**Power panel for a battery forklift's drive motors**

**Who needs it and why**
- Our truck plant needs an open thyristor chopper panel to set the speed of two series-wound drive motors without resistors.
- When the driver reverses while rolling, each motor's armature current needs a path, so that the truck brakes electrically.

**Volume and cost**
- 1,500 a year
- Works cost aim: €520 each; all new tooling within €60,000

**Duty**
- Battery 36 to 48 V; 150 A for an hour, 450 A for up to 10 s
- Must still switch off 450 A at 36 V, on every pulse
- The control card belongs to the truck. It needs 40 to 60 mV at 450 A to read the motor current. Its loom can be made to suit.

**Place in the truck**
- Locked, closed compartment without airflow; air up to 50 °C. The flat steel truck frame there may be used to carry heat away.
- Six M6 frame bolts: two rows 248 mm apart, three bolts in each at 165.5 mm pitch, reached from above
- No more than 400 x 290 x 155 mm and 13.5 kg, so that one fitter can lift it out
- Battery plus cable has a lug for M8; all other truck cables have lugs for M6.

**Strength and safety**
- A cable or a fitter's hand may pull or push with 200 N on a terminal or on any large part.
- The battery circuit floats: at least 1 megohm to the frame at 500 V DC.
- Semiconductor junctions stay below 125 °C.
- Fuse, contactors and cover are the truck's.

**Our shop**
- We build electrical equipment for industrial trucks, with wiring and coil shops, sheet metal, presses, welding, machining and painting. Regular suppliers cover castings, forgings, extrusions, plastics and rubber moulding, heat treatment, plating, fasteners and electrical components.

# The design

**Stopping 450 A from a flat battery**

A thyristor on DC doesn't switch off by itself. Capacitors must hold it reverse-biased until it recovers. A fast disc thyristor for 600 V and 500 A needs 20 µs, and I want half as much again: 30 µs at 450 A and 36 V.

The simplest circuit charges the capacitors to battery voltage and reverses them. Two cans of 100 µF then give 200 µF x 36 V / 450 A = 16 µs, which fails. Four cans give 32 µs, but a loss of more than 6% in the reversal drops that below 30. So I keep two cans and let the motor current add to their charge through a transformer. Its primary, five turns on an EI 108 core stacked 24 mm with a 3 mm gap, has about 9 µH, or 11 with fringing. At 450 A it stores ½ x 11 µH x 450² = 1.1 J, enough to put 105 V on 200 µF. The boost grows with the current that has to be stopped. I estimate 52 µs of reverse bias at the worst point, and 185 V at most on cans rated 250 V.

The cans' studs are bare. With nothing to drain them, they could still hold 185 V once the battery is unplugged, and a fitter could get a shock. So a 15 kilohm resistor lies across the two capacitor links. It brings the cans from 185 to 60 V in 15,000 x 0.0002 x ln(185/60) = 3.4 s, and takes 2.3 W at most on a 5 W part. A 20 ms pulse loses under 1% of the charge to it; after 1 s, 72% is left, still good for 37 µs. After 3 s x ln(52/30) = 1.65 s only 30 µs would remain, so the card must end every pulse within 1 s, or the main disc may stay on. After a longer pause the cans are as empty as at switch-on, so the card must fire the stud thyristor to fill them before it fires the main disc. That fill reaches only battery voltage, so at 36 V the first pulse must end below 200 µF x 36 V / 30 µs = 240 A, less what the reversal loses.

A smaller stud thyristor connects the capacitors across the main disc, and a charging thyristor rings them back through the secondary. A separate air choke limits the current's rise. Without iron, it can't saturate.

**Getting 260 W out of a closed box**

I estimate 260 W lost at 150 A. Natural convection at 6 W/m²K and a 40 K rise needs 1.1 m² of fin. Over the full 400 x 290 mm, with fins 10 mm apart, that is 47 mm of fin depth. The capacitors and their terminals already stand 138 mm high with the plate, so fins would break the 155 mm limit and heat air that can't leave. The heat goes into the truck frame instead.

The devices sit directly on two live blocks, one at battery plus and one at battery minus, each 102 x 206 x 22 mm. The discs' lower poles, the stud devices and the battery cables use the blocks as conductors. The 20 mm device studs set the blocks' thickness: they end 2 mm above the underside. Copper blocks would add 2 x 0.46 litre x 6.3 kg/litre = 5.8 kg and break the mass limit, so they are 6061 aluminium.

Under each block lies 0.5 mm of filled silicone sheet at 1.5 W/mK. If one block passes 150 W, the sheet costs 0.0005 / (1.5 x 0.021) x 150 = 2.4 K. It stands 8 mm beyond the block's outer side and 11.5 mm beyond its ends. In the 12 mm gap between the blocks both sheets turn up as a wall, 1.5 mm higher than the blocks. The block bolts pass through phenolic shoulder bushes. The shortest surface path is there, about 3 mm round the spigot's tip.

**Eight kilonewtons on each disc**

The main thyristor and the flyback diode are discs with 25 mm poles, clamped at 8 kN between the block and an upper sink of 76 x 114 x 25 mm. That sink weighs 0.56 kg and stores about 500 J/K, so 350 W for 10 s warms it by some 7 K.

Two M10 bolts at 82 mm pitch pull down a spring pack of four bars, 18 x 4 mm. Its rate is 48 x 206,000 x 384 / 82³ = 6.9 kN/mm, and 8 kN stresses it to 854 MPa at mid-span, which suits spring-tempered steel. One solid bar for the same stress would be 8 mm thick and twice as stiff. If the stack settles by 0.05 mm, that bar loses 9% of the force and the pack 4%.

The bars are cambered to a 640 mm radius, so the assembler needs no force gauge: five flats past finger-tight, in turn, until a straightedge lies flat. Five flats are 1.25 mm, or 8.6 kN at most if they are counted right. The pack rocks on a crowned pivot, which keeps the force central when the bolts are uneven. Bars and bolts are at block potential, so a pressed phenolic housing and laminate tubes keep them off the upper sink.

**Copper, posts and the slanted transformer**

Motor current leaves the right-hand sink by a 9.5 mm round busbar (71 mm², 2.1 A/mm² at 150 A), passes the primary between two 27 x 3 mm flags, and reaches the motor post by a 20 x 3 mm stepped link. The joints at both flags are slotted, because wound coils vary.

The transformer stands turned by 43°. Square on at the same spot, its longer flag would end 13 mm in front of the plate. Turned, it just stays inside, and both flag bolts come closer to the motor post.

Five terminal posts carry cables over the blocks without touching them electrically. Each is glass-filled polyester round two brass studs with 2 mm between their roots. At the motor post, 200 N acts 34 mm above the block, or 6.8 Nm. Tipping over the 19 mm hexagon's flat puts 720 N on the foot stud, 40 MPa at its thread core. The upper stud sees about 170 MPa in bending.

The current signal comes from a folded brass shunt between the post for the motors' return cable and the minus block. I estimate 0.1 milliohm, so 45 mV at 450 A. Current crowds into the channel's near wall, so the value has to be measured. Two stud diodes on the minus block take the braking currents.

**What 1,500 a year allows**

The tooling budget goes where one tool saves work on every panel: pressed phenolic for bushes, housings and the barrier strip, moulded posts, headed studs and the drawn core frames. The blocks and upper sinks are sawn from flat bar and milled. A casting would need a die, and its disc seats would still have to be faced. Flat copper, the shunt and the straps are laser-cut, and bent where needed, with holes clear of the bends. The baseplate's outline is laser-cut, and its holes are drilled and deburred from the cooling face, so that no burr lifts it off the frame. Sheets are die-cut. Clamp bars, pads, pivots and tubes are cut from stock sections.

I buy the semiconductors, snubbers, capacitors, discharge resistor, thermistor, lugs, inserts and fasteners.

**Building it upwards**

Sheets and blocks go on the plate first, with bushes and bolts, and the insulation is tested before anything hides it. Stud devices, posts and shunt follow, then the charging thyristor and barrier strip. Discs are set on centring pins and the thin wires laid before the upper sinks cover them. Then come tubes, housings, pads, pivots, bars and clamp bolts, the snubbers, and the capacitors in their straps, with their links and the discharge resistor on top. The transformer is built aside with its link attached and screwed down with the choke. Busbar, jumper and leads close the circuit.

**Check against the brief**

- Size: met, about 370 x 262 x 138 mm over leads and terminals, within 400 x 290 x 155 mm.
- Mass: met, 11.9 kg of the 13.5 kg allowed.
- Frame bolts: met, rows 248 mm apart at 165.5 mm pitch; all six lie outside the blocks with nothing above them.
- Cable lugs: met, M8 for battery plus and M6 elsewhere. The motor stud keeps 9 mm for the truck's lugs.
- Switching off 450 A at 36 V: to be tested, also after a pulse of 1 s; 52 µs is an estimate. The first pulse after a fill misses, with 16 µs at most, so the card must end it below 240 A, less the reversal's loss. The truck plant has yet to say whether its card can do that, keep to 1 s and fill the cans first.
- 150 A for an hour, 450 A for 10 s, junctions below 125 °C: to be tested on a truck frame in 50 °C air.
- Braking path: provided by one stud diode for each motor; its heating is to be tested.
- Current signal: to be tested. Brass gains about 0.15% resistance per kelvin, so a hot shunt makes the card limit a little early.
- 1 megohm at 500 V: to be tested on every panel.
- 200 N: not shown at the motor post, where the brass's temper, the nut's preload, a push at the stud's tip and the moulding's grip must be worked out; the other terminals and the large parts are to be tested.
- Cost and tooling: not costed; both need quotes to set against €520 and €60,000 before release. Sawn blocks, clamps made from flat bar and laser-cut copper serve both aims.

Weak spots still open: the taped coil has only 1.7 mm to the core and 0.9 mm to the lower corners of its frames, and relies on tape and varnish there; their thickness must be worked out for 500 V, or a liner added. Clamp force depends on the assembler following the straightedge rule; its spread has to be measured against the disc makers' limits. The panel has no seals and needs the truck's cover.

design.py (build123d, millimetres) builds the pieces and their assembly, and ends with product, the parts list, where each made piece names the folder of its shop programs. Its other words: joins: how the copies of a body hold; after: joints that move first; order: each copy with the way it comes from, and how far; stands: false if it is held, hung or bolted down; mounted: what a wall, door or bench holds; along: threaded on before the wire is fixed; part_of: the larger machine; in_place: wound, tied or threaded where it sits; yearly: how many are made in a year; spec: the ratings, loads, sizes and flows of such a product; tools: tool points with their payload; harnesses: wires and cables with their ends, holds and runs, cut to length. Part 1 of 2:

FILE: design.py
"""Power panel of a thyristor chopper for a 48 V battery forklift.

Battery plus: thyristor block, disc thyristor, busbar, primary, stepped link, motor post. The motor returns to the shunt's post, and through
the shunt to the diode block, which is battery minus. The disc diode and the jumper are the flyback path; the stud diodes take the plugging
current. The stud thyristor switches the capacitors, through the air choke, across the disc thyristor to turn it off. The charging thyristor
is fired with the disc thyristor, and rings them back through the secondary.
"""

from collections import namedtuple
from math import atan2, degrees, dist, radians, tan

from build123d import *


UP = (Align.CENTER, Align.CENTER, Align.MIN)
DOWN = (Align.CENTER, Align.CENTER, Align.MAX)

# Threads: major diameter, pitch, tap drill
M3, M4, M5, M6, M8, M10 = (3, 0.5, 2.5), (4, 0.7, 3.3), (5, 0.8, 4.2), (6, 1, 5), (8, 1.25, 6.8), (10, 1.5, 8.5)
UNF_3_4, UNF_1_2 = (19.05, 25.4 / 16, 17.5), (12.7, 25.4 / 20, 11.5)
CLEAR = {4: 4.5, 5: 5.5, 6: 6.6, 8: 9, 10: 11}
THREAD_DEPTH, DRILL_DEPTH = 14, 18  # blind holes

# Fasteners by thread: across flats, bolt head, nut; washers as bore, outside, thickness
HEXAGON = {4: (7, 2.8, 3.2), 5: (8, 3.5, 4.7), 6: (10, 4, 5.2), 8: (13, 5.3, 6.8), 10: (16, 6.4, 8.4)}
PAN_HEAD = {3: (5.6, 2.4), 4: (8, 3.1), 5: (9.5, 3.7)}
FLAT = {5: (5.3, 11, 1.5), 6: (6.4, 12, 1.6), 8: (8.4, 16, 1.6)}
WIDE = {6: (6.4, 18, 1.6), 8: (8.4, 20, 1.5)}
LOCK = {3: (3.1, 6.2, 0.8), 4: (4.1, 7.6, 0.9), 5: (5.1, 8.8, 1.6), 6: (6.1, 11.8, 1.6), 8: (8.1, 14.8, 2)}
CONICAL = {6: (6.4, 14, 1.8), 8: (8.4, 18, 2)}  # DIN 6796, drawn as flat rings of their loaded height
NYLON_COLLAR = (6.3, 1.8)
THIN_NUT, WASHER_T = 3, FLAT[6][2]

# Baseplate: its front left corner is the origin
PLATE_L, PLATE_W, PLATE_T, PLATE_R = 356, 262, 6, 2
MOUNT_D, MOUNT_PITCH, MOUNT_EDGE = 7, 165.5, 7  # M6 bolts into the truck frame
MOUNT_AT = [(PLATE_L / 2 + k * MOUNT_PITCH, y) for y in (MOUNT_EDGE, PLATE_W - MOUNT_EDGE) for k in (-1, 0, 1)]
BOND_D, BOND_AT = 8, (290, 10)

# Live blocks on insulating sheets
SHEET_T, SHEET_SIDE, SHEET_END = 0.5, 8, 11.5
FLAP_H, FLAP_R, FLAP_GAP, FLAP_CORNER = 24, 4, 0.2, 7  # the sheets turn up back to back, a wall between battery plus and minus
BLOCK_W, BLOCK_L, BLOCK_T, BLOCK_GAP = 102, 206, 22, 12
BLOCK_X = (14, 14 + BLOCK_W + BLOCK_GAP)
BLOCK_Y = (PLATE_W - BLOCK_L) / 2
BLOCK_Z = PLATE_T + SHEET_T
DECK = BLOCK_Z + BLOCK_T
BUSH_D, BUSH_T, BUSH_SEAT = 25, 5, 4.5  # bolts at 4 Nm: 15 MPa on the seat; their tips stay 1.4 inside the plate
BUSH_SPIGOT, BUSH_L, BUSH_HOLE, BUSH_RELIEF = 11.2, 21.5, 11.5, 15
BUSH_AT = [[(x + BLOCK_W - BUSH_D / 2, 100.5), (x + BUSH_D / 2, BLOCK_Y + BLOCK_L - BUSH_D / 2)] for x in BLOCK_X]

# Disc stacks
DISC_D, DISC_BODY, DISC_POLE, DISC_H, DISC_HOLE = 42, 37, 25, 14, 3.6  # disc case with a 25 pole, clamped at 8 kN
PIN_D, PIN_WALL, PIN_CHAMFER, PIN_SLOT, PIN_L, PIN_OUT = 3, 0.6, 0.6, 0.36, 10, 1.5  # ISO 8752
SINK_W, SINK_L, SINK_T, SINK_BOLT_EDGE = 76, 114, 25, 7.5
SINK_Z = DECK + DISC_H
SINK_TOP = SINK_Z + SINK_T
STACK_AT = [(x + BLOCK_W - SINK_W / 2, BLOCK_Y + BLOCK_L - SINK_L / 2) for x in BLOCK_X]
SINK_BOLT = (SINK_W / 2 - SINK_BOLT_EDGE, SINK_BOLT_EDGE - SINK_L / 2)
SINK_BOLT_AT = [(x + SINK_BOLT[0], y + SINK_BOLT[1]) for x, y in STACK_AT]
HOUSING_W, HOUSING_H, HOUSING_WALL, HOUSING_R, DRAFT = 26, 33, 2.5, 3, 1
PEG_D, PEG_L, PEG_HOLE = 5.9, 3, 6  # a peg on each side of the housing's floor centres sink, housing and pad on the disc
# Each clamp's spring is a pack of four cambered bars, 6.9 kN a mm. The bolts go five flats past finger-tight, in turn, until a straightedge
# lies flat on the top bar: that is 8 kN
BAR_W, BAR_L, BAR_T, BARS, BAR_CAMBER_R, CLAMP_PITCH, CLAMP_BOLT_L = 18, 106, 4, 4, 640, 82, 90
PAD_L, PAD_H = 40, 10  # 12 MPa on the housing's floor
PIVOT_D, PIVOT_H, PIVOT_CROWN_R, PIVOT_SHANK = 16, 3, 80, 5  # the pack rocks on its crown
PAD_Z = SINK_TOP + HOUSING_WALL
BAR_Z = PAD_Z + PAD_H + PIVOT_H
TUBE_D, TUBE_WALL, TUBE_L, SLEEVE_HOLE = 14, 1.5, 53, 14.5  # ends 1.5 under the pack, which must not land on it
CLAMP_Y = (-CLAMP_PITCH / 2, CLAMP_PITCH / 2)
CLAMP_AT = [[(x, y + dy) for dy in CLAMP_Y] for x, y in STACK_AT]

# A snubber across each disc, screwed by its tabs to the rear ends of block and sink
SNUBBER_X, SNUBBER, TAB_W, TAB_T = 20, (30, 22, 15), 10, 0.8
SNUBBER_PITCH = BLOCK_T / 2 + DISC_H + SINK_T / 2
SNUBBERS = [Location((x + SNUBBER_X, BLOCK_Y + BLOCK_L, DECK - BLOCK_T / 2 + SNUBBER_PITCH / 2), (-90, 0, 0)) for x, _ in STACK_AT]

# Stud devices: thread, stud length, across flats, hexagon height, case diameter, case top
DIODE = (UNF_3_4, 20, 31.75, 8, 27, 24)  # DO-9
THYRISTOR = (UNF_1_2, 20, 27, 7, 23, 10)  # TO-94
DIODE_AT, THYRISTOR_AT = [(38, 71.5), (91, 53)], (146.5, 77.5)
CAP_D, CAP_Z, CAP_TOP = 30, 16, 27.5
CERAMIC_D, CERAMIC_TOP, STEM_D, STEM_SLEEVE, STEM_TOP = 22, 24, 8.5, 12, 58

# Charging thyristor, SOT-227 with an insulated base, and the link from its cathode down to the block
MODULE_AT, MODULE_L, MODULE_W, MODULE_H, MODULE_BASE, MODULE_FIX = (195, 65), 38, 25.4, 9.5, 2, 30.1
MODULE_NUT, MODULE_TOP, MODULE_PITCH = 7, 12, (15, 12.7)
MODULE_FIX_AT = [(MODULE_AT[0] + s * MODULE_FIX / 2, MODULE_AT[1]) for s in (-1, 1)]
# cathode, anode, and gate and auxiliary cathode, whose screws take the card's gate wires
MODULE_POLES = [(MODULE_AT[0] + sx * MODULE_PITCH[0] / 2, MODULE_AT[1] + sy * MODULE_PITCH[1] / 2) for sx, sy in ((-1, -1), (1, 1), (-1, 1), (1, -1))]
CATHODE_W, CATHODE_END, CATHODE_STEP, CATHODE_SPAN = 10, 5, 13, 23
CATHODE_FOOT_AT = (MODULE_POLES[0][0] - CATHODE_SPAN, MODULE_POLES[0][1])

# A snubber across the charging thyristor: its tab is screwed to the block, and the ring of its lead lies on the anode
CHARGING_RC_AT, CHARGING_RC, CHARGING_RC_TAB = (222.5, 80), (13, 20, 10), 6
# The crimp rings M4 of the secondary and of that lead, one on the other
Crimp = namedtuple("Crimp", "outside thick barrel neck length", defaults=[6, 11])
ANODE_RING, RC_RING, RC_RING_TURN = Crimp(8, 1, 5.4), Crimp(8, 0.8, 3), -45

# Thermistor in a ring lug, insulated from it
SENSOR_AT, SENSOR_TURN, SENSOR_RING, SENSOR_D, SENSOR_NECK, SENSOR_L = (197, 115.5), 150, (4.3, 8, 0.8), 4, 6, 16

# Terminal posts and studs: M6 studs for lugs with 6.4 holes
POST_D, POST_H, POST_PROUD = 18, 23, 1
POST_FLATS, POST_HEX_H, POST_HEX_R = 19, 14, 2
STUD_WIRE, STUD_COLLAR, STUD_COLLAR_T, STUD_ROOT, STUD_NECK = 5.35, 12, 2.5, 7.5, 1  # moulded in
STUD_L, SHORT_STUD_L, FOOT_STUD_L, FOOT_STUD_SUNK = 26.5, 20, 12, 2
POST_TOP = DECK + POST_H + POST_PROUD
PLUG_POST_AT = [(54, 40.5), (69.5, 100)]
MOTOR_POST_AT, CHOKE_POST_AT = (220, 42), (191, 102)
RETURN_AT, BATTERY_AT = (25.5, 40), (140, 38)  # battery minus and plus
RETURN_STUD_L, SHUNT_STUD_L, ROD_IN = 30, 60, 10

# Shunt of 0.1 milliohm, 45 mV at 450 A: two pads joined by a folded channel
SHUNT_T, SHUNT_R, SHUNT_L, SHUNT_PITCH, SHUNT_GAP = 1.5, 1.5, 90, 72, 24
SHUNT_PAD, SHUNT_FOLD, SHUNT_WEB, SHUNT_U, SHUNT_DEEP, SHUNT_NOTCH = 11, 15.5, 10, 9, 20, (6, 11)
SHUNT_TRIM, SENSE_TAP = 3, (6, 15)  # the sense leads are soldered under the pads
SHUNT_AT, SPACER_D = (22, 158), 16  # the spacer carries the current down to the block
SHUNT_Z = POST_TOP + WASHER_T + THIN_NUT
SPACER_H = SHUNT_Z - DECK
SPACER_AT, SHUNT_POST_AT = [(SHUNT_AT[0], SHUNT_AT[1] + s * SHUNT_PITCH / 2) for s in (-1, 1)]
POST_AT = [*PLUG_POST_AT, MOTOR_POST_AT, SHUNT_POST_AT, CHOKE_POST_AT]

# Barrier strip for the control card's wires: turn-off gate and cathode, thermistor, sensors' common, shunt, main gate and cathode
STRIP_AT, STRIP_W, STRIP_L, STRIP_BASE, STRIP_H = (137.5, 152), 14, 96, 7.5, 12.5
POLES, POLE_PITCH, BARRIER_T, STRIP_FIX = 7, 9.5, 1.8, 85
INSERT_D, INSERT_L, INSERT_FLOOR = 5.5, 5.7, 0.5  # each screw has length for the card's ring terminal too
POLE_Y = [(k - (POLES - 1) / 2) * POLE_PITCH for k in range(POLES)]
POLE_AT = [(STRIP_AT[0], STRIP_AT[1] + y) for y in POLE_Y]
STRIP_FIX_AT = [(STRIP_AT[0], STRIP_AT[1] + s * STRIP_FIX / 2) for s in (-1, 1)]
POLE_Z, GATE_RING_T = DECK + STRIP_BASE, 0.8

# Commutation capacitors
CAN_L, CAN_W, CAN_H, CAN_RIM, CAN_RECESS, CAN_PITCH = 90, 44, 107, 1.2, 2.5, 49
CAN_AT = [(287, 157 + k * CAN_PITCH) for k in range(2)]
TERMINAL_PITCH, BUSHING_D, BUSHING_H, TERMINAL_L = 35, 18, 15.5, 12
GASKET, GASKET_SQUEEZED = (12, 20, 1.5), 1.2
LINK_W, LINK_T, LINK_END, LINK_R = 16, 1.5, 8, 2
LINK_Z = PLATE_T + CAN_H - CAN_RECESS + BUSHING_H
TERMINAL_AT = [(x + s * TERMINAL_PITCH / 2, y) for x, y in CAN_AT for s in (-1, 1)]
DISCHARGE, DISCHARGE_TAB_W, DISCHARGE_TAB_L = (18, 20, 9), 12, 13  # resistor across the links, under the rear can's nuts
STRAP_T, STRAP_R, STRAP_Z, STRAP_H = 2, 3, 5.5, 30
EAR_X, EAR_GAP, EAR_L, EAR_HOLE = 14, 3, 15.5, 9.5
STRAP_FOOT_X, STRAP_FOOT_W, STRAP_FOOT_PITCH = -7.5, 26, 14
STRAPS = [Location((*at, PLATE_T), 180 * k) for k, at in enumerate(CAN_AT)]
STRAP_HOLE_Y = -CAN_W / 2 - STRAP_T - EAR_HOLE
STRAP_FOOT = [(STRAP_FOOT_X + s * STRAP_FOOT_PITCH / 2, STRAP_HOLE_Y) for s in (-1, 1)]
STRAP_FIX_AT = [tuple((strap * Pos(*p)).position)[:2] for strap in STRAPS for p in STRAP_FOOT]

# Transformer on an EI 108 core; its own x runs along the core, its -y faces the flags
CORE, STACK, CORE_LIFT, CORE_AT, CORE_TURN = 108, 24, 1, (298, 60.5), -43  # EI 108 laminations
YOKE, TONGUE, WINDOW_H = CORE / 6, CORE / 3, CORE / 2
AIR_GAP = 3
CORE_H = WINDOW_H + 2 * YOKE
CORE_MID = PLATE_T + CORE_LIFT + CORE_H / 2
CORE_BOLTS = [(sx * (CORE - YOKE) / 2, sy * (CORE_H - YOKE) / 2) for sx in (-1, 1) for sy in (-1, 1)]
TRANSFORMER = Location(CORE_AT, CORE_TURN)
FRONT = TRANSFORMER * Location((0, -STACK / 2, CORE_MID), (90, 0, 0))
REAR = TRANSFORMER * Rot(Z=180) * Location((0, -STACK / 2, CORE_MID), (90, 0, 0))
FRAME_T, FRAME_R, COLLAR_H, COLLAR_R, NOTCH_W, NOTCH_H = 2, 3, 11, 7, 33, 66  # notched above and below for the flags
FOOT_X, FOOT_W, FOOT_OUT = 42, 16, 15
SILL_OUT, GUSSET = 8, 10  # a flange under the coil joins the two feet
FOOT_AT = [tuple((face * Pos(s * FOOT_X, 0, FOOT_OUT)).position)[:2] for face in (FRONT, REAR) for s in (-1, 1)]
FORMER_PLAY, FORMER_R, FORMER_H = 0.3, 0.5, WINDOW_H - 0.5  # EI bobbin bore, 0.6 over tongue and stack
FORMER_T, SECONDARY_T, BARRIER_WRAP_T, PRIMARY_T, WRAP_T = 1.5, 6.5, 0.5, 7, 0.5
ON_FORMER, ON_SECONDARY = FORMER_T, FORMER_T + SECONDARY_T
ON_BARRIER = ON_SECONDARY + BARRIER_WRAP_T
ON_PRIMARY = ON_BARRIER + PRIMARY_T
FORMER_Z = CORE_MID - WINDOW_H / 2
COIL_Z, COIL_H = FORMER_Z + 4, 44
BARRIER_OVER = 3.5  # beyond both ends of the windings

CHOKE_AT, CHOKE_D, CHOKE_H, CHOKE_LIFT = (334, 108), 42, 28, 10
CHOKE_FORMER = (6, 16, 42)

# Flags, stepped link and busbar: M8 joints
COPPER_T, COPPER_R, FLAG_W, FLAG_X, FLAG_LEG = 3, 3, 27, -3.5, 46
BUSBAR_D, BUSBAR_END, BUSBAR_FLAT = 9.5, 9, 22
PADDLE_T, PADDLE_W, PADDLE_RUN = 0.4 * BUSBAR_D, 1.96 * BUSBAR_D, 1.2 * BUSBAR_D
START_Y = -(STACK / 2 + FORMER_PLAY + ON_BARRIER + COPPER_T / 2)
FINISH_Y = START_Y - COPPER_T - PRIMARY_T
BIMETAL = (6.5, 15, 1)  # keeps the bare copper off the aluminium
BUSBAR_Z = SINK_TOP + BIMETAL[2]
START_Z, FINISH_Z = BUSBAR_Z + BUSBAR_D + COPPER_T / 2, 24
START_REACH, START_BOLT, SLOT_AT, SLOT_L, FLAG_SLEEVE_T, FLAG_SLEEVE_L = 51, 29.5, 34, 20, 0.5, 6
FINISH_REACH, FINISH_BOLT = 28, 18.5
START_FLAG = TRANSFORMER * Pos(FLAG_X, START_Y, START_Z)
FINISH_FLAG = TRANSFORMER * Pos(FLAG_X, FINISH_Y, FINISH_Z)
START_BOLT_AT = tuple((START_FLAG * Pos(0, -START_BOLT)).position)[:2]
FINISH_BOLT_AT = tuple((FINISH_FLAG * Pos(0, -FINISH_BOLT)).position)[:2]
BUSBAR_SPAN = dist(SINK_BOLT_AT[1], START_BOLT_AT)
STEP_W, STEP_END, STEP_AT, STEP_ANGLE = 20, 11, 15, 70
STEP_SLOT = 14  # takes up the scatter of the coil
STEP_SPAN, STEP_DROP = dist(MOTOR_POST_AT, FINISH_BOLT_AT), POST_TOP - FINISH_Z - COPPER_T / 2

# Tubular lugs for M6 studs: palm width, thickness and corner; stud to neck; crank; taper; barrel and length; sleeve wall, and the bare length before it
Lug = namedtuple("Lug", "wide thick corner neck crank taper barrel length sleeve bare", defaults=[0])
JUMPER_LUG = Lug(20, 3.5, 9, 13, 0, 10, 16.5, 32, 1.2, 1)
DIODE_LUG = Lug(17, 2.6, 1.5, 11.5, 25, 7, 12.8, 25, 0.5)
CRANKED_LUG = DIODE_LUG._replace(neck=15, crank=45)
THYRISTOR_LUG = Lug(13, 2, 1.5, 12, 40, 6, 9.8, 19, 0.5)
LEAD_LUG = Lug(12, 2, 5, 11, 0, 5, 7.6, 27, 0.5)
TAP_LUG = LEAD_LUG._replace(barrel=6.6)
RING_LUG = TAP_LUG._replace(length=15, bare=3)
LUG_HOLE = 6.4


def on(at, z, turn=0):
    """The place over a point of the plan."""
    return Location((*at, z), turn)


def heading(a, b):
    return degrees(atan2(b[1] - a[1], b[0] - a[0]))


def plate_threads():
    return [(M6, BUSH_AT[0] + BUSH_AT[1]), (M5, [*FOOT_AT, CHOKE_AT]), (M4, STRAP_FIX_AT)]


def block_holes(side):
    """Through threads, blind threads, bush holes and the pin hole of a block, from its front left corner."""
    through = [[(UNF_3_4, DIODE_AT)], [(UNF_1_2, [THYRISTOR_AT]), (M8, [BATTERY_AT])]][side] + [(M10, CLAMP_AT[side])]
    blind = [[(M6, [*PLUG_POST_AT, RETURN_AT, SPACER_AT, SHUNT_POST_AT])],
             [(M6, [MOTOR_POST_AT, CHOKE_POST_AT]), (M4, [*MODULE_FIX_AT, CATHODE_FOOT_AT, CHARGING_RC_AT, SENSOR_AT, *STRIP_FIX_AT])]][side]
    own = lambda points: [(x - BLOCK_X[side], y - BLOCK_Y) for x, y in points]
    return [(t, own(p)) for t, p in through], [(t, own(p)) for t, p in blind], own(BUSH_AT[side]), own([STACK_AT[side]])


BLOCK_REAR_HOLE = (BLOCK_W - SINK_W / 2 + SNUBBER_X, BLOCK_L, BLOCK_T / 2)
SINK_REAR_HOLE = (SNUBBER_X, SINK_L / 2, SINK_T / 2)


def bent_strip(plane, corners, thickness, radius, width):
    """Strip bent along a centre line, with that inside radius."""
    with BuildPart() as strip:
        with BuildSketch(plane):
            for side in (Side.LEFT, Side.RIGHT):
                with BuildLine():
                    FilletPolyline(*corners, radius=radius + thickness / 2)
                    offset(amount=thickness / 2, side=side)
                make_face()
        extrude(amount=width / 2, both=True)
    return strip.part


def make_baseplate():
    with BuildPart() as plate:
        with BuildSketch():
            with Locations((PLATE_L / 2, PLATE_W / 2)):
                RectangleRounded(PLATE_L, PLATE_W, PLATE_R)
        extrude(amount=PLATE_T)
        with Locations(*MOUNT_AT):
            Hole(MOUNT_D / 2)
        with Locations(BOND_AT):
            Hole(BOND_D / 2)
        for thread, points in plate_threads():
            with Locations(*points):
                Hole(thread[0] / 2)
    return plate.part


def sheet_line(side):
    """A sheet's centre line, from its outer edge to the top of its flap."""
    way = 1 if side else -1
    inner = BLOCK_X[1] - BLOCK_GAP / 2 + way * (FLAP_GAP + SHEET_T) / 2
    outer = BLOCK_X[side] + BLOCK_W / 2 + way * (BLOCK_W / 2 + SHEET_SIDE)
    return [(outer, SHEET_T / 2), (inner, SHEET_T / 2), (inner, FLAP_H)]


def make_sheet(side):
    # the flaps stand straight
    strip = bent_strip(Plane.XZ.offset(-PLATE_W / 2), sheet_line(side), SHEET_T, FLAP_R, BLOCK_L + 2 * SHEET_END)
    with BuildPart() as sheet:
        add(strip)
        chamfer(sheet.edges().filter_by(Axis.X).group_by(Axis.Z)[-1], FLAP_CORNER)
        with Locations(*BUSH_AT[side]):
            Hole(CLEAR[6] / 2)
    return sheet.part


def make_left_sheet():
    return make_sheet(0)


def make_right_sheet():
    return make_sheet(1)


def make_block(side):
    through, blind, bushes, pin = block_holes(side)
    top = lambda points: [(*p, BLOCK_T) for p in points]
    with BuildPart() as block:
        Box(BLOCK_W, BLOCK_L, BLOCK_T, align=Align.MIN)
        with Locations(*[Location((*p, 0), (180, 0, 0)) for p in bushes]):
            CounterSinkHole(BUSH_HOLE / 2, BUSH_RELIEF / 2, counter_sink_angle=90)
        with Locations(*top(pin)):
            Hole(PIN_D / 2, PIN_L - PIN_OUT)
        for thread, points in through:
            with Locations(*top(points)):
                Hole(thread[0] / 2)
        for thread, points in blind:
            with Locations(*top(points)):
                CounterBoreHole(thread[2] / 2, thread[0] / 2, THREAD_DEPTH, DRILL_DEPTH)
        with Locations(Location(BLOCK_REAR_HOLE, (-90, 0, 0))):
            CounterBoreHole(M4[2] / 2, M4[0] / 2, THREAD_DEPTH, DRILL_DEPTH)
    return block.part


def make_diode_block():
    return make_block(0)


def make_thyristor_block():
    return make_block(1)


def make_bush():
    with BuildPart() as bush:
        with BuildSketch():
            Circle(BUSH_D / 2)
        extrude(amount=BUSH_T, taper=DRAFT)
        fillet(bush.edges().group_by(Axis.Z)[-1], 1.5)
        with BuildSketch():
            Circle(BUSH_SPIGOT / 2)
        extrude(amount=-BUSH_L, taper=DRAFT)
        with BuildSketch(Plane.XY.offset(BUSH_T)):
            Circle(CLEAR[6] / 2)
        extrude(amount=-BUSH_T - BUSH_L, taper=-DRAFT / 2, mode=Mode.SUBTRACT)
        with Locations((0, 0, BUSH_T)):
            Hole(WIDE[6][1] / 2 + 0.3, BUSH_T - BUSH_SEAT)
    return bush.part


def make_upper_sink():
    with BuildPart() as sink:
        Box(SINK_W, SINK_L, SINK_T, align=UP)
        with Locations(*[(0, y) for y in CLAMP_Y]):
            Hole(SLEEVE_HOLE / 2)
        Hole(PIN_D / 2, PIN_L - PIN_OUT)
        with Locations(SINK_BOLT):
            Hole(M6[0] / 2)
        with Locations((0, 0, SINK_T)):
            Hole(PEG_HOLE / 2, PEG_L + 1)
        with Locations(Location(SINK_REAR_HOLE, (-90, 0, 0))):
            CounterBoreHole(M4[2] / 2, M4[0] / 2, THREAD_DEPTH, DRILL_DEPTH)
    return sink.part


def housing_outside():
    with BuildPart() as outside:
        with BuildSketch(Plane.XY.offset(HOUSING_H)):
            RectangleRounded(HOUSING_W, SINK_L, HOUSING_R)
        extrude(amount=-HOUSING_H, taper=DRAFT)
        with BuildSketch():
            Circle(PEG_D / 2)
        extrude(amount=-PEG_L, taper=DRAFT)
    return outside.part


def make_clamp_housing():
    with BuildPart() as housing:
        add(housing_outside())
        with BuildSketch(Plane.XY.offset(HOUSING_H)):
            RectangleRounded(HOUSING_W - 2 * HOUSING_WALL, SINK_L - 2 * HOUSING_WALL, HOUSING_R / 2)
        extrude(amount=HOUSING_WALL - HOUSING_H, taper=DRAFT, mode=Mode.SUBTRACT)
        with BuildSketch(Plane.XY.offset(HOUSING_WALL)):
            Circle(PEG_D / 2)
        extrude(amount=PEG_L, taper=DRAFT)
        with Locations(*[(0, y) for y in CLAMP_Y]):
            Hole(SLEEVE_HOLE / 2)
    return housing.part


def make_clamp_bar():
    with BuildPart() as bar:
        Box(BAR_W, BAR_L, BAR_T, align=UP)
        with Locations(*[(0, y) for y in CLAMP_Y]):
            Hole(CLEAR[10] / 2)
    return bar.part


def make_pressure_pad():
    with BuildPart() as pad:
        Box(BAR_W, PAD_L, PAD_H, align=UP)
        Hole(PEG_HOLE / 2)
    return pad.part


def make_pivot():
    with BuildPart() as pivot:
        Cylinder(PIVOT_D / 2, PIVOT_H, align=UP)
        Cylinder(PEG_D / 2, PIVOT_SHANK, align=DOWN)
        with Locations((0, 0, PIVOT_H - PIVOT_CROWN_R)):
            Sphere(PIVOT_CROWN_R, mode=Mode.INTERSECT)
    return pivot.part


def make_ring(bore, outside, height):
    with BuildPart() as ring:
        Cylinder(outside / 2, height, align=UP)
        Hole(bore / 2)
    return ring.part


def make_bolt_tube():
    return make_ring(TUBE_D - 2 * TUBE_WALL, TUBE_D, TUBE_L)


def make_shunt_spacer():
    return make_ring(CLEAR[6], SPACER_D, SPACER_H)


def make_choke_former():
    return make_ring(*CHOKE_FORMER)


def make_choke():
    return make_ring(CHOKE_FORMER[1], CHOKE_D, CHOKE_H)


def make_stud(length):
    """Collar face on z = 0, thread above it, root below."""
    # the root's diamond knurl is drawn plain
    with BuildPart() as stud:
        Cylinder(STUD_COLLAR / 2, STUD_COLLAR_T, align=DOWN)
        Cylinder(STUD_WIRE / 2, STUD_COLLAR_T + STUD_ROOT, align=DOWN)
        Cylinder(STUD_WIRE / 2, length, align=UP)
        with Locations((0, 0, STUD_NECK)):
            Cylinder(M6[0] / 2, length - STUD_NECK, align=UP)
    return stud.part


def make_terminal_stud():
    return make_stud(STUD_L)


def make_short_stud():
    return make_stud(SHORT_STUD_L)


def make_foot_stud():
    return make_stud(FOOT_STUD_L)


TOP_STUD, FOOT_STUD = Pos(Z=POST_H + POST_PROUD), Location((0, 0, FOOT_STUD_SUNK), (180, 0, 0))


def make_post():
    studs = [TOP_STUD * make_terminal_stud(), FOOT_STUD * make_foot_stud()]
    with BuildPart() as post:
        with BuildSketch():
            RegularPolygon(POST_FLATS / 2, 6, major_radius=False)
        extrude(amount=POST_HEX_H, taper=DRAFT / 2)
        fillet(post.edges().group_by(Axis.Z)[1], POST_HEX_R)
        with BuildSketch(Plane.XY.offset(POST_HEX_H)):
            Circle(POST_D / 2)
        extrude(amount=POST_H - POST_HEX_H, taper=DRAFT)
        fillet(post.edges().group_by(Axis.Z)[-1], 1)
        add(studs, mode=Mode.SUBTRACT)
    return post.part


def shunt_line():
    top, low = SHUNT_T / 2, SHUNT_T / 2 - SHUNT_DEEP
    return [(SHUNT_PAD, top), (-SHUNT_FOLD, top), (-SHUNT_FOLD, low), (-SHUNT_FOLD - SHUNT_U, low), (-SHUNT_FOLD - SHUNT_U, SHUNT_T)]


def shunt_window():
    half, (wide, deep) = SHUNT_GAP / 2, SHUNT_NOTCH
    return [(-SHUNT_WEB, -half), (SHUNT_PAD, -half), (SHUNT_PAD, half), (deep / 3 + wide - SHUNT_WEB, half), (wide - SHUNT_WEB, half + deep), (-SHUNT_WEB, half + deep),
            *[(-SHUNT_WEB - x * SHUNT_TRIM, y * SHUNT_TRIM / 2) for x, y in ((0, 1), (1, 1), (1, -1), (0, -1))]]


def make_shunt():
    strip = bent_strip(Plane.XZ, shunt_line(), SHUNT_T, SHUNT_R, SHUNT_L)
    with BuildPart() as shunt:
        add(strip)
        with BuildSketch():
            Polygon(*shunt_window(), align=None)
            with GridLocations(0, SHUNT_PITCH, 1, 2):
                Circle(CLEAR[6] / 2)
        extrude(amount=SHUNT_T, mode=Mode.SUBTRACT)
    return shunt.part


def make_barrier_strip():
    with BuildPart() as strip:
        with BuildSketch():
            RectangleRounded(STRIP_W, STRIP_L, 1.5)
        extrude(amount=STRIP_BASE, taper=DRAFT)
        with BuildSketch(Plane.XY.offset(STRIP_BASE)):
            with GridLocations(0, POLE_PITCH, 1, POLES + 1):
                Rectangle(STRIP_W - 0.5, BARRIER_T)
        extrude(amount=STRIP_H - STRIP_BASE, taper=DRAFT)
        with Locations(*[(0, y, STRIP_BASE) for y in POLE_Y]):
            Cylinder(INSERT_D / 2, INSERT_L, align=DOWN, mode=Mode.SUBTRACT)
        with BuildSketch():
            with GridLocations(0, STRIP_FIX, 1, 2):
                Circle(CLEAR[4] / 2)
        extrude(amount=STRIP_BASE, taper=-DRAFT, mode=Mode.SUBTRACT)
    return strip.part


def make_capacitor_link():
    with BuildPart() as link:
        with BuildSketch():
            RectangleRounded(LINK_W, CAN_PITCH + 2 * LINK_END, LINK_R)
            with GridLocations(0, CAN_PITCH, 1, 2):
                Circle(CLEAR[6] / 2, mode=Mode.SUBTRACT)
        extrude(amount=LINK_T)
    return link.part


def make_capacitor_strap():
    side, half = -(CAN_W + STRAP_T) / 2, (CAN_L - CAN_W) / 2
    tip, middle = side - STRAP_T / 2 - EAR_L, STRAP_Z + STRAP_H / 2
    ears = [bent_strip(Plane.XY.offset(middle), [(s * half, side), (x, side), (x, tip)], STRAP_T, STRAP_R, STRAP_H)
            for s in (-1, 1) for x in [EAR_X + s * (EAR_GAP + STRAP_T) / 2]]
    foot = bent_strip(Plane.YZ.offset(STRAP_FOOT_X), [(side, middle), (side, STRAP_T / 2), (tip, STRAP_T / 2)], STRAP_T, STRAP_R, STRAP_FOOT_W)
    with BuildPart() as strap:
        with BuildSketch(Plane.XY.offset(STRAP_Z)):
            SlotOverall(CAN_L + 2 * STRAP_T, CAN_W + 2 * STRAP_T)
            SlotOverall(CAN_L, CAN_W, mode=Mode.SUBTRACT)
            with Locations((0, side)):
                Rectangle(2 * half, 2 * STRAP_T, mode=Mode.SUBTRACT)
        extrude(amount=STRAP_H)
        add([*ears, foot])
        with Locations(*STRAP_FOOT):
            Hole(CLEAR[4] / 2, STRAP_T)
        with Locations(Location((EAR_X, STRAP_HOLE_Y, middle), (0, 90, 0))):
            Hole(CLEAR[4] / 2, EAR_GAP + STRAP_T)
    return strap.part


def make_core_e():
    with BuildPart() as core:
        with BuildSketch():
            with Locations((0, -YOKE / 2)):
                Rectangle(CORE, CORE_H - YOKE)
            with GridLocations(TONGUE + YOKE, 0, 2, 1):
                Rectangle(YOKE, WINDOW_H, mode=Mode.SUBTRACT)
            with Locations((0, WINDOW_H / 2)):
                Rectangle(TONGUE + YOKE, 2 * AIR_GAP, mode=Mode.SUBTRACT)
            with Locations(*CORE_BOLTS):
                Circle(CLEAR[5] / 2, mode=Mode.SUBTRACT)
        extrude(amount=-STACK)
    return core.part


def make_core_i():
    with BuildPart() as yoke:
        with BuildSketch():
            with Locations((0, (CORE_H - YOKE) / 2)):
                Rectangle(CORE, YOKE)
            with Locations(*CORE_BOLTS):
                Circle(CLEAR[5] / 2, mode=Mode.SUBTRACT)
        extrude(amount=-STACK)
    return yoke.part


def drawn_box(grow, height, root):
    """The drawn collar's inside (grow 0) or outside, with the radius at its root."""
    with BuildPart() as box:
        with BuildSketch(Plane.XY.offset(grow)):
            RectangleRounded(CORE - 2 * YOKE + 2 * grow, WINDOW_H + 2 * grow, COLLAR_R + grow)
        extrude(amount=height - grow)
        with Locations((0, 0, grow)):
            Box(CORE - YOKE, CORE_H - YOKE, FRAME_T, align=DOWN)
        fillet([e for e in box.edges().group_by(Axis.Z)[2] if abs(e.center().X) < CORE / 2 - YOKE + 2 and abs(e.center().Y) < WINDOW_H / 2 + 2], root)
    return box.part


def make_core_frame():
    floor, heel = -CORE_H / 2 - CORE_LIFT, -CORE_H / 2 - CORE_LIFT + FRAME_T + FRAME_R
    outside, inside = drawn_box(FRAME_T, COLLAR_H, FRAME_R), drawn_box(0, COLLAR_H + 1, FRAME_R + FRAME_T)
    bent = FRAME_T + FRAME_R + 1
    sill = bent_strip(Plane.YZ, [(heel + 1, FRAME_T / 2), (floor + FRAME_T / 2, FRAME_T / 2), (floor + FRAME_T / 2, bent)], FRAME_T, FRAME_R, CORE)
    with BuildPart() as frame:
        with Locations((0, (heel + CORE_H / 2) / 2)):
            Box(CORE, CORE_H / 2 - heel, FRAME_T, align=UP)
        add(outside)
        add(inside, mode=Mode.SUBTRACT)
        with Locations((FLAG_X, 0)):
            Box(NOTCH_W, NOTCH_H, COLLAR_H, align=UP, mode=Mode.SUBTRACT)
        with Locations(*CORE_BOLTS):
            Hole(CLEAR[5] / 2)
        add(sill)
        with BuildSketch(Plane.XZ.offset(-floor)):
            neck = FOOT_X - FOOT_W / 2
            Polygon((0, bent), (CORE / 2, bent), (neck + FOOT_W, FOOT_OUT), (neck, FOOT_OUT), (neck - GUSSET, SILL_OUT), (0, SILL_OUT), align=None)
            mirror(about=Plane.YZ)
            with Locations((0, FOOT_OUT)), GridLocations(2 * FOOT_X, 0, 2, 1):
                Circle(FOOT_W / 2)
                Circle(CLEAR[5] / 2, mode=Mode.SUBTRACT)
        extrude(amount=-FRAME_T)
    return frame.part


def make_layer(inner, outer, height=COIL_H, flags=0):
    """A layer of the coil, so far out from the former's bore; each flag under it lifts its front."""
    lift = flags * COPPER_T
    with BuildPart() as layer:
        with BuildSketch():
            with Locations((0, -lift / 2)):
                for build, mode in ((outer, Mode.ADD), (inner, Mode.SUBTRACT)):
                    RectangleRounded(TONGUE + 2 * (FORMER_PLAY + build), STACK + lift + 2 * (FORMER_PLAY + build), FORMER_R + build, mode=mode)
        extrude(amount=height)
    return layer.part


def make_former():
    return make_layer(0, ON_FORMER, FORMER_H)


def make_secondary():
    return make_layer(ON_FORMER, ON_SECONDARY)


def make_coil_barrier():
    return make_layer(ON_SECONDARY, ON_BARRIER, COIL_H + 2 * BARRIER_OVER)


def make_primary():
    return make_layer(ON_BARRIER, ON_PRIMARY, flags=1)


def make_coil_wrap():
    return make_layer(ON_PRIMARY, ON_PRIMARY + WRAP_T, flags=2)


def make_start_flag():
    strip = bent_strip(Plane.YZ, [(0, -FLAG_LEG), (0, 0), (-START_REACH, 0)], COPPER_T, COPPER_R, FLAG_W)
    with BuildPart() as flag:
        add(strip)
        with BuildSketch():
            with Locations((0, -SLOT_AT)):
                SlotOverall(SLOT_L, CLEAR[8], rotation=90)
        extrude(amount=COPPER_T, both=True, mode=Mode.SUBTRACT)
    return flag.part


def make_finish_flag():
    strip = bent_strip(Plane.YZ, [(0, FLAG_LEG), (0, 0), (-FINISH_REACH, 0)], COPPER_T, COPPER_R, FLAG_W)
    with BuildPart() as flag:
        add(strip)
        with Locations((0, -FINISH_BOLT)):
            Hole(CLEAR[8] / 2)
    return flag.part


def step_line():
    high, low = COPPER_T / 2, COPPER_T / 2 - STEP_DROP
    return [(-STEP_END, high), (STEP_AT, high), (STEP_AT + STEP_DROP / tan(radians(STEP_ANGLE)), low), (STEP_SPAN + STEP_END, low)]


def make_stepped_link():
    strip = bent_strip(Plane.XZ, step_line(), COPPER_T, COPPER_R, STEP_W)
    with BuildPart() as link:
        add(strip)
        ends = link.edges().filter_by(Axis.Z).group_by(Axis.X)
        fillet(ends[0] + ends[-1], COPPER_R)
        Hole(CLEAR[6] / 2)
        with BuildSketch(Plane.XY.offset(-STEP_DROP)):
            with Locations((STEP_SPAN, 0)):
                SlotOverall(STEP_SLOT, CLEAR[8])
        extrude(amount=COPPER_T, mode=Mode.SUBTRACT)
    return link.part


def cathode_line():
    high, low = LINK_T / 2, LINK_T / 2 - MODULE_TOP
    return [(-CATHODE_END, high), (CATHODE_STEP, high), (CATHODE_STEP, low), (CATHODE_SPAN + CATHODE_END, low)]


def make_cathode_link():
    strip = bent_strip(Plane.XZ, cathode_line(), LINK_T, LINK_T, CATHODE_W)
    with BuildPart() as link:
        add(strip)
        with Locations((0, 0), (CATHODE_SPAN, 0)):
            Hole(CLEAR[4] / 2)
    return link.part


def make_busbar():
    """Round copper with its ends flattened to opposite sides."""
    # the paddles' ends are square
    with BuildPart() as bar:
        for end, way in ((-BUSBAR_END, 1), (BUSBAR_SPAN + BUSBAR_END, -1)):
            with BuildSketch(Plane.YZ.offset(end + way * BUSBAR_FLAT)):
                with Locations((0, way * (PADDLE_T - BUSBAR_D) / 2)):
                    Rectangle(PADDLE_W, PADDLE_T)
            with BuildSketch(Plane.YZ.offset(end + way * (BUSBAR_FLAT + PADDLE_RUN))):
                Circle(BUSBAR_D / 2)
            faces = bar.pending_faces[:]
            loft()
            extrude(faces[0], BUSBAR_FLAT, dir=(-way, 0, 0))
            extrude(faces[1], (BUSBAR_SPAN / 2 + BUSBAR_END) - BUSBAR_FLAT - PADDLE_RUN, dir=(way, 0, 0))
        Hole(CLEAR[6] / 2)
        with Locations((BUSBAR_SPAN, 0)):
            Hole(CLEAR[8] / 2)
    return bar.part


# Bought parts

def make_hexagon(flats, height):
    with BuildPart() as hexagon:
        with BuildSketch():
            RegularPolygon(flats / 2, 6, major_radius=False)
        extrude(amount=height)
        with BuildSketch(Plane.XZ):
            r, c = 0.58 * flats, 0.06 * flats
            Polygon((0, 0), (flats / 2, 0), (r, c), (r, height - c), (flats / 2, height), (0, height), align=None)
        revolve(mode=Mode.INTERSECT)
    return hexagon.part


def make_rod(d, length):
    with BuildPart() as rod:
        Cylinder(d / 2, length, align=DOWN)
        chamfer(rod.edges().group_by(Axis.Z)[0], min(0.12 * d, 0.6))
    return rod.part


def make_bolt(d, length):
    return make_hexagon(*HEXAGON[d][:2]) + make_rod(d, length)


def make_nut(d, height=None):
    return make_hexagon(HEXAGON[d][0], height or HEXAGON[d][2]) - Cylinder(d / 2, 3 * d)


def make_nylon_nut():
    return make_nut(4) + Pos(Z=HEXAGON[4][2]) * make_ring(M4[0], *NYLON_COLLAR)


def make_pan_screw(d, length):
    across, high = PAN_HEAD[d]
    shank = make_rod(d, length)
    with BuildPart() as screw:
        Cylinder(across / 2, high, align=UP)
        fillet(screw.edges().group_by(Axis.Z)[-1], 0.55 * high)
        with Locations((0, 0, high)), PolarLocations(0, 2, angular_range=180):
            Box(0.55 * across, 0.2 * d, high, mode=Mode.SUBTRACT)
        add(shank)
    return screw.part


def make_lock_washer(d):
    bore, outside, thick = LOCK[d]
    return make_ring(bore, outside, thick) - Location((outside / 2, 0, thick / 2), (30, 0, 0)) * Box(outside * 0.8, 0.4, 4 * thick)


def make_centring_pin():
    with BuildPart() as pin:
        with Locations((0, 0, -PIN_L / 2)):
            Cylinder(PIN_D / 2, PIN_L)
            chamfer(pin.edges().filter_by(GeomType.CIRCLE), PIN_CHAMFER, PIN_WALL / 2)
            Cylinder(PIN_D / 2 - PIN_WALL, PIN_L, mode=Mode.SUBTRACT)
        with Locations((0, -PIN_D / 2, -PIN_L / 2)):
            Box(PIN_SLOT, PIN_D, PIN_L, mode=Mode.SUBTRACT)
    return pin.part


def make_disc():
    with BuildPart() as disc:
        Cylinder(DISC_POLE / 2, DISC_H, align=UP)
        with Locations((0, 0, DISC_H / 2)):
            Cylinder(DISC_BODY / 2, 0.7 * DISC_H)
        with Locations((0, 0, 0.8 * DISC_H)):
            Cylinder(DISC_D / 2, 1, align=UP)
        with Locations((0, 0, 0), (0, 0, DISC_H)):
            Hole(DISC_HOLE / 2, 2)
    return disc.part


def make_stud_device(thread, length, flats, hexagon, case, top):
    return make_hexagon(flats, hexagon) + make_rod(thread[0], length) + Cylinder(case / 2, top, align=UP)


def make_diode_cap():
    with BuildPart() as cap:
        with Locations((0, 0, CAP_Z)):
            Cylinder(CAP_D / 2, CAP_TOP - CAP_Z, align=UP)
        fillet(cap.edges().group_by(Axis.Z)[-1], 3)
        Cylinder(DIODE[4] / 2, DIODE[5], align=UP, mode=Mode.SUBTRACT)
    return cap.part


def make_thyristor_ceramic():
    with BuildPart() as ceramic:
        with Locations((0, 0, THYRISTOR[5])):
            Cylinder(CERAMIC_D / 2, CERAMIC_TOP - THYRISTOR[5], align=UP)
        fillet(ceramic.edges().group_by(Axis.Z)[-1], 1)
    return ceramic.part


def make_thyristor_stem():
    with BuildPart() as stem:
        with BuildSketch(Plane.XZ):
            Polygon((0, CERAMIC_TOP), (STEM_D / 2, CERAMIC_TOP), (STEM_D / 2, CERAMIC_TOP + STEM_SLEEVE), (STEM_SLEEVE / 2, CERAMIC_TOP + 1.5 * STEM_SLEEVE),
                    (STEM_SLEEVE / 2, STEM_TOP), (0, STEM_TOP), align=None)
        revolve()
    return stem.part


def make_module():
    with BuildPart() as module:
        with BuildSketch():
            RectangleRounded(MODULE_L, MODULE_W, 4)
        extrude(amount=MODULE_H)
        with BuildSketch(Plane.XY.offset(MODULE_BASE)):
            with GridLocations(MODULE_L, 0, 2, 1):
                SlotCenterToCenter(MODULE_L - MODULE_FIX, PAN_HEAD[4][0] + 0.4)
        extrude(amount=MODULE_H, mode=Mode.SUBTRACT)
        with GridLocations(MODULE_FIX, 0, 2, 1):
            Hole(CLEAR[4] / 2)
        with Locations((0, 0, MODULE_TOP)), GridLocations(*MODULE_PITCH, 2, 2):
            Box(MODULE_NUT, MODULE_NUT, MODULE_NUT + 1, align=DOWN, mode=Mode.SUBTRACT)
    return module.part


def make_module_terminal():
    with BuildPart() as terminal:
        Box(MODULE_NUT, MODULE_NUT, MODULE_NUT + 1, align=DOWN)
        Hole(M4[0] / 2)
    return terminal.part


def make_thermistor():
    bore, outside, thick = SENSOR_RING
    with BuildPart() as sensor:
        with BuildSketch():
            Circle(outside / 2)
            Rectangle(SENSOR_NECK + 1, SENSOR_D, align=(Align.MIN, Align.CENTER))
            Circle(bore / 2, mode=Mode.SUBTRACT)
        extrude(amount=thick)
        with Locations(Location((SENSOR_NECK, 0, SENSOR_D / 2 + thick / 4), (0, 90, 0))):
            Cylinder(SENSOR_D / 2, SENSOR_L - SENSOR_NECK, align=UP)
    return sensor.part


def make_snubber():
    with BuildPart() as snubber:
        with Locations((0, 0, TAB_T)):
            Box(*SNUBBER, align=UP)
        fillet(snubber.edges(), 1)
    return snubber.part


def make_snubber_tab():
    with BuildPart() as tab:
        with BuildSketch():
            SlotCenterPoint((0, SNUBBER_PITCH / 2 - TAB_W / 2), (0, SNUBBER_PITCH / 2), TAB_W)
            with Locations((0, SNUBBER_PITCH / 2)):
                Circle(CLEAR[4] / 2, mode=Mode.SUBTRACT)
        extrude(amount=TAB_T)
    return tab.part


def make_charging_snubber():
    wide, long, high = CHARGING_RC
    with BuildPart() as snubber:
        with BuildSketch():
            with Locations((0, -CHARGING_RC_TAB - long / 2)):
                RectangleRounded(wide, long, 1.5)
        extrude(amount=high)
        fillet(snubber.edges().group_by(Axis.Z)[-1], 1)
    return snubber.part


def make_charging_snubber_tab():
    with BuildPart() as tab:
        with BuildSketch():
            Circle(TAB_W / 2)
            Rectangle(TAB_W, CHARGING_RC_TAB, align=(Align.CENTER, Align.MAX))
            Circle(CLEAR[4] / 2, mode=Mode.SUBTRACT)
        extrude(amount=TAB_T)
    return tab.part


def make_crimp_ring(size):
    with BuildPart() as ring:
        with BuildSketch():
            Circle(size.outside / 2)
            Rectangle(size.neck + 1, size.barrel, align=(Align.MIN, Align.CENTER))
            Circle(CLEAR[4] / 2, mode=Mode.SUBTRACT)
        extrude(amount=size.thick)
        with Locations(Location((size.neck, 0, size.barrel / 2 + size.thick / 4), (0, 90, 0))):
            Cylinder(size.barrel / 2, size.length - size.neck, align=UP)
    return ring.part


def make_insert():
    with BuildPart() as insert:
        Cylinder(INSERT_D / 2, INSERT_L, align=DOWN)
        Hole(M3[0] / 2, INSERT_L - INSERT_FLOOR)
    return insert.part


def make_can():
    with BuildPart() as can:
        with BuildSketch():
            SlotOverall(CAN_L, CAN_W)
        extrude(amount=CAN_H)
        with BuildSketch(Plane.XY.offset(CAN_H)):
            SlotOverall(CAN_L + 2 * CAN_RIM, CAN_W + 2 * CAN_RIM)
        extrude(amount=-CAN_RECESS)
        fillet(can.edges().group_by(Axis.Z)[-1] + can.edges().group_by(Axis.Z)[0], 1)
        with BuildSketch(Plane.XY.offset(CAN_H)):
            SlotOverall(CAN_L - CAN_RIM, CAN_W - CAN_RIM)
        extrude(amount=-CAN_RECESS, mode=Mode.SUBTRACT)
    return can.part


def make_can_bushing():
    with BuildPart() as bushing:
        with Locations((0, 0, -1)):
            Cylinder(BUSHING_D / 2, BUSHING_H - GASKET_SQUEEZED - 1, align=DOWN)
        fillet(bushing.edges().group_by(Axis.Z)[-1], 1.5)
    return bushing.part


def make_can_terminal():
    return Rot(X=180) * make_rod(M6[0], TERMINAL_L) + Cylinder(STUD_COLLAR / 2, 1, align=DOWN)


def make_discharge_resistor():
    with BuildPart() as resistor:
        with Locations((0, 0, TAB_T)):
            Box(*DISCHARGE, align=UP)
        fillet(resistor.edges(), 1)
    return resistor.part


def make_discharge_tab():
    with BuildPart() as tab:
        with BuildSketch():
            Circle(DISCHARGE_TAB_W / 2)
            Rectangle(DISCHARGE_TAB_L, DISCHARGE_TAB_W, align=(Align.MIN, Align.CENTER))
            Circle(CLEAR[6] / 2, mode=Mode.SUBTRACT)
        extrude(amount=TAB_T)
    return tab.part


def lug_neck(size):
    return Location((size.neck, 0, 0), (0, -size.crank, 0))


def lug_shank(size, grow):
    """Where a lug's palm opens into its barrel."""
    with BuildPart() as shank:
        with BuildSketch(Plane.YZ):
            with Locations((0, size.thick / 2)):
                RectangleRounded(size.wide + 2 * grow, size.thick + 2 * grow, 0.3 * size.thick + grow)
        with BuildSketch(Plane.YZ.offset(size.taper)):
            with Locations((0, size.barrel / 2)):
                RectangleRounded(size.barrel + 2 * grow, size.barrel + 2 * grow, size.barrel / 2 + grow - 0.02)
        loft()
        extrude(shank.faces().sort_by(Axis.X)[-1], size.length - size.taper)
    return lug_neck(size) * shank.part


def make_lug(size):
    """Palm on z = 0, cable toward +x."""
    shank = lug_shank(size, 0)
    with BuildPart() as lug:
        with BuildSketch():
            with Locations(((size.neck - size.wide / 2) / 2, 0)):
                Rectangle(size.neck + size.wide / 2, size.wide)
            fillet(vertices().group_by(Axis.X)[0], size.corner)
            Circle(LUG_HOLE / 2, mode=Mode.SUBTRACT)
        extrude(amount=size.thick)
        add(shank)
    return lug.part


def make_lug_sleeve(size):
    return lug_shank(size, size.sleeve) - lug_shank(size, 0) - Box(2 * (size.neck + size.bare), 2 * size.wide, 2 * size.wide)


def make_flag_sleeve():
    outside, inside = [bent_strip(Plane.YZ, [(0, -FLAG_SLEEVE_L), (0, 0), (-FLAG_SLEEVE_L, 0)], COPPER_T + 2 * t, COPPER_R - t, FLAG_W + 2 * t) for t in (FLAG_SLEEVE_T, 0)]
    centre = -COPPER_R - COPPER_T / 2
    return split(outside - inside, Plane(Location((0, centre, centre), (30, 0, 0))))


# Where the lugs lie
JUMPER_LUGS = [on(SINK_BOLT_AT[0], SINK_TOP, -80), on(MOTOR_POST_AT, POST_TOP + COPPER_T, 186)]
DIODE_LUGS = [on(PLUG_POST_AT[0], POST_TOP, 55), on(PLUG_POST_AT[1], POST_TOP, 235)]
THYRISTOR_LUG_AT = on(CHOKE_POST_AT, POST_TOP, 180)
TAP_LUG_AT, LEAD_LUG_AT = on(CHOKE_POST_AT, POST_TOP + THYRISTOR_LUG.thick, 11), on(TERMINAL_AT[1], LINK_Z + LINK_T, -18)
RINGS = [on(SINK_BOLT_AT[1], BUSBAR_Z + PADDLE_T, -8), on(TERMINAL_AT[0], LINK_Z + LINK_T, -55)]
ANODE_RING_AT, RC_RING_AT = on(MODULE_POLES[1], DECK + MODULE_TOP), on(MODULE_POLES[1], DECK + MODULE_TOP + ANODE_RING.thick, RC_RING_TURN)

# The face that each set of washers, with its nut or bolt, bears on
# The truck's lugs go under the brass washers, palm on palm; the motor post's nut is drawn run down
BRASS_JOINTS = [*[on(at, POST_TOP + DIODE_LUG.thick) for at in PLUG_POST_AT], on(CHOKE_POST_AT, POST_TOP + THYRISTOR_LUG.thick + TAP_LUG.thick),
                on(RETURN_AT, DECK), on(SPACER_AT, SHUNT_Z + SHUNT_T), on(SHUNT_POST_AT, SHUNT_Z + SHUNT_T), on(MOTOR_POST_AT, POST_TOP + COPPER_T + JUMPER_LUG.thick)]
SINK_JOINTS = [on(SINK_BOLT_AT[0], SINK_TOP + JUMPER_LUG.thick), on(SINK_BOLT_AT[1], BUSBAR_Z + PADDLE_T + RING_LUG.thick)]
CAN_JOINTS = [on(at, LINK_Z + LINK_T + lug) for at, lug in zip(TERMINAL_AT, (RING_LUG.thick, LEAD_LUG.thick, TAB_T, TAB_T))]
FLAG_JOINTS = [on(START_BOLT_AT, START_Z + COPPER_T / 2), on(FINISH_BOLT_AT, FINISH_Z + 1.5 * COPPER_T)]
FLAG_HEADS = [place * Rot(X=180) * Pos(Z=grip) for place, grip in zip(FLAG_JOINTS, (COPPER_T + PADDLE_T, 2 * COPPER_T))]
DEVICE_JOINTS = [*[on(at, DECK + MODULE_BASE) for at in MODULE_FIX_AT], on(CATHODE_FOOT_AT, DECK + LINK_T), on(SENSOR_AT, DECK + SENSOR_RING[2]),
                 *[place * Pos(0, s * SNUBBER_PITCH / 2, TAB_T) for place in SNUBBERS for s in (-1, 1)], on(CHARGING_RC_AT, DECK + TAB_T)]
MODULE_JOINTS = [on(at, DECK + MODULE_TOP + lug) for at, lug in zip(MODULE_POLES, (LINK_T, ANODE_RING.thick + RC_RING.thick, 0, 0))]
BUSHES = [on(at, DECK) for pair in BUSH_AT for at in pair]
FEET = [*[on(at, PLATE_T + FRAME_T) for at in FOOT_AT], on(CHOKE_AT, PLATE_T + CHOKE_FORMER[2])]
EARS = [strap * Location((EAR_X, STRAP_HOLE_Y, STRAP_Z + STRAP_H / 2), (0, 90, 0)) for strap in STRAPS]

if __name__ == "__main__":
    sink, housing, bar, pad, tube, disc = make_upper_sink(), make_clamp_housing(), make_clamp_bar(), make_pressure_pad(), make_bolt_tube(), make_disc()
    bush, post, terminal_stud, foot_stud, frame = make_bush(), make_post(), make_terminal_stud(), make_foot_stud(), make_core_frame()

    can, strap, link = make_can(), make_capacitor_strap(), make_capacitor_link()
    nut, lock, flat, wide = make_nut(6), make_lock_washer(6), make_ring(*FLAT[6]), make_ring(*WIDE[6])
    conical, m4_lock, m8_wide = make_ring(*CONICAL[6]), make_lock_washer(4), make_ring(*WIDE[8])
    coil = TRANSFORMER * Pos(Z=COIL_Z)
    assembly = Compound(children=[
        Pos() * make_baseplate(),  # Baseplate-1
        Pos(Z=PLATE_T) * make_left_sheet(),  # Left sheet-1
        Pos(Z=PLATE_T) * make_right_sheet(),  # Right sheet-1
        Pos(BLOCK_X[0], BLOCK_Y, BLOCK_Z) * make_diode_block(),  # Diode block-1
        Pos(BLOCK_X[1], BLOCK_Y, BLOCK_Z) * make_thyristor_block(),  # Thyristor block-1
        *[place * bush for place in BUSHES],  # Bush
        *[place * Pos(Z=BUSH_SEAT) * wide for place in BUSHES],  # Wide washer M6
        *[place * Pos(Z=BUSH_SEAT + WASHER_T) * conical for place in BUSHES],  # Conical washer M6
        *[place * Pos(Z=BUSH_SEAT + WASHER_T + CONICAL[6][2]) * make_bolt(6, 35) for place in BUSHES],  # Block bolt
        *[on(at, z) * make_centring_pin() for z in (DECK + PIN_OUT, SINK_Z - PIN_OUT + PIN_L) for at in STACK_AT],  # Centring pin
        on(STACK_AT[0], DECK) * disc,  # Disc diode-1
        on(STACK_AT[1], DECK) * disc,  # Disc thyristor-1
        *[on(at, SINK_Z) * sink for at in STACK_AT],  # Upper sink
        *[on(at, DECK) * tube for pair in CLAMP_AT for at in pair],  # Bolt tube
        *[on(at, SINK_TOP) * housing for at in STACK_AT],  # Clamp housing
        *[on(at, PAD_Z) * pad for at in STACK_AT],  # Pressure pad
        *[on(at, PAD_Z + PAD_H) * make_pivot() for at in STACK_AT],  # Pivot
        *[on(at, BAR_Z + k * BAR_T) * bar for k in range(BARS) for at in STACK_AT],  # Clamp bar
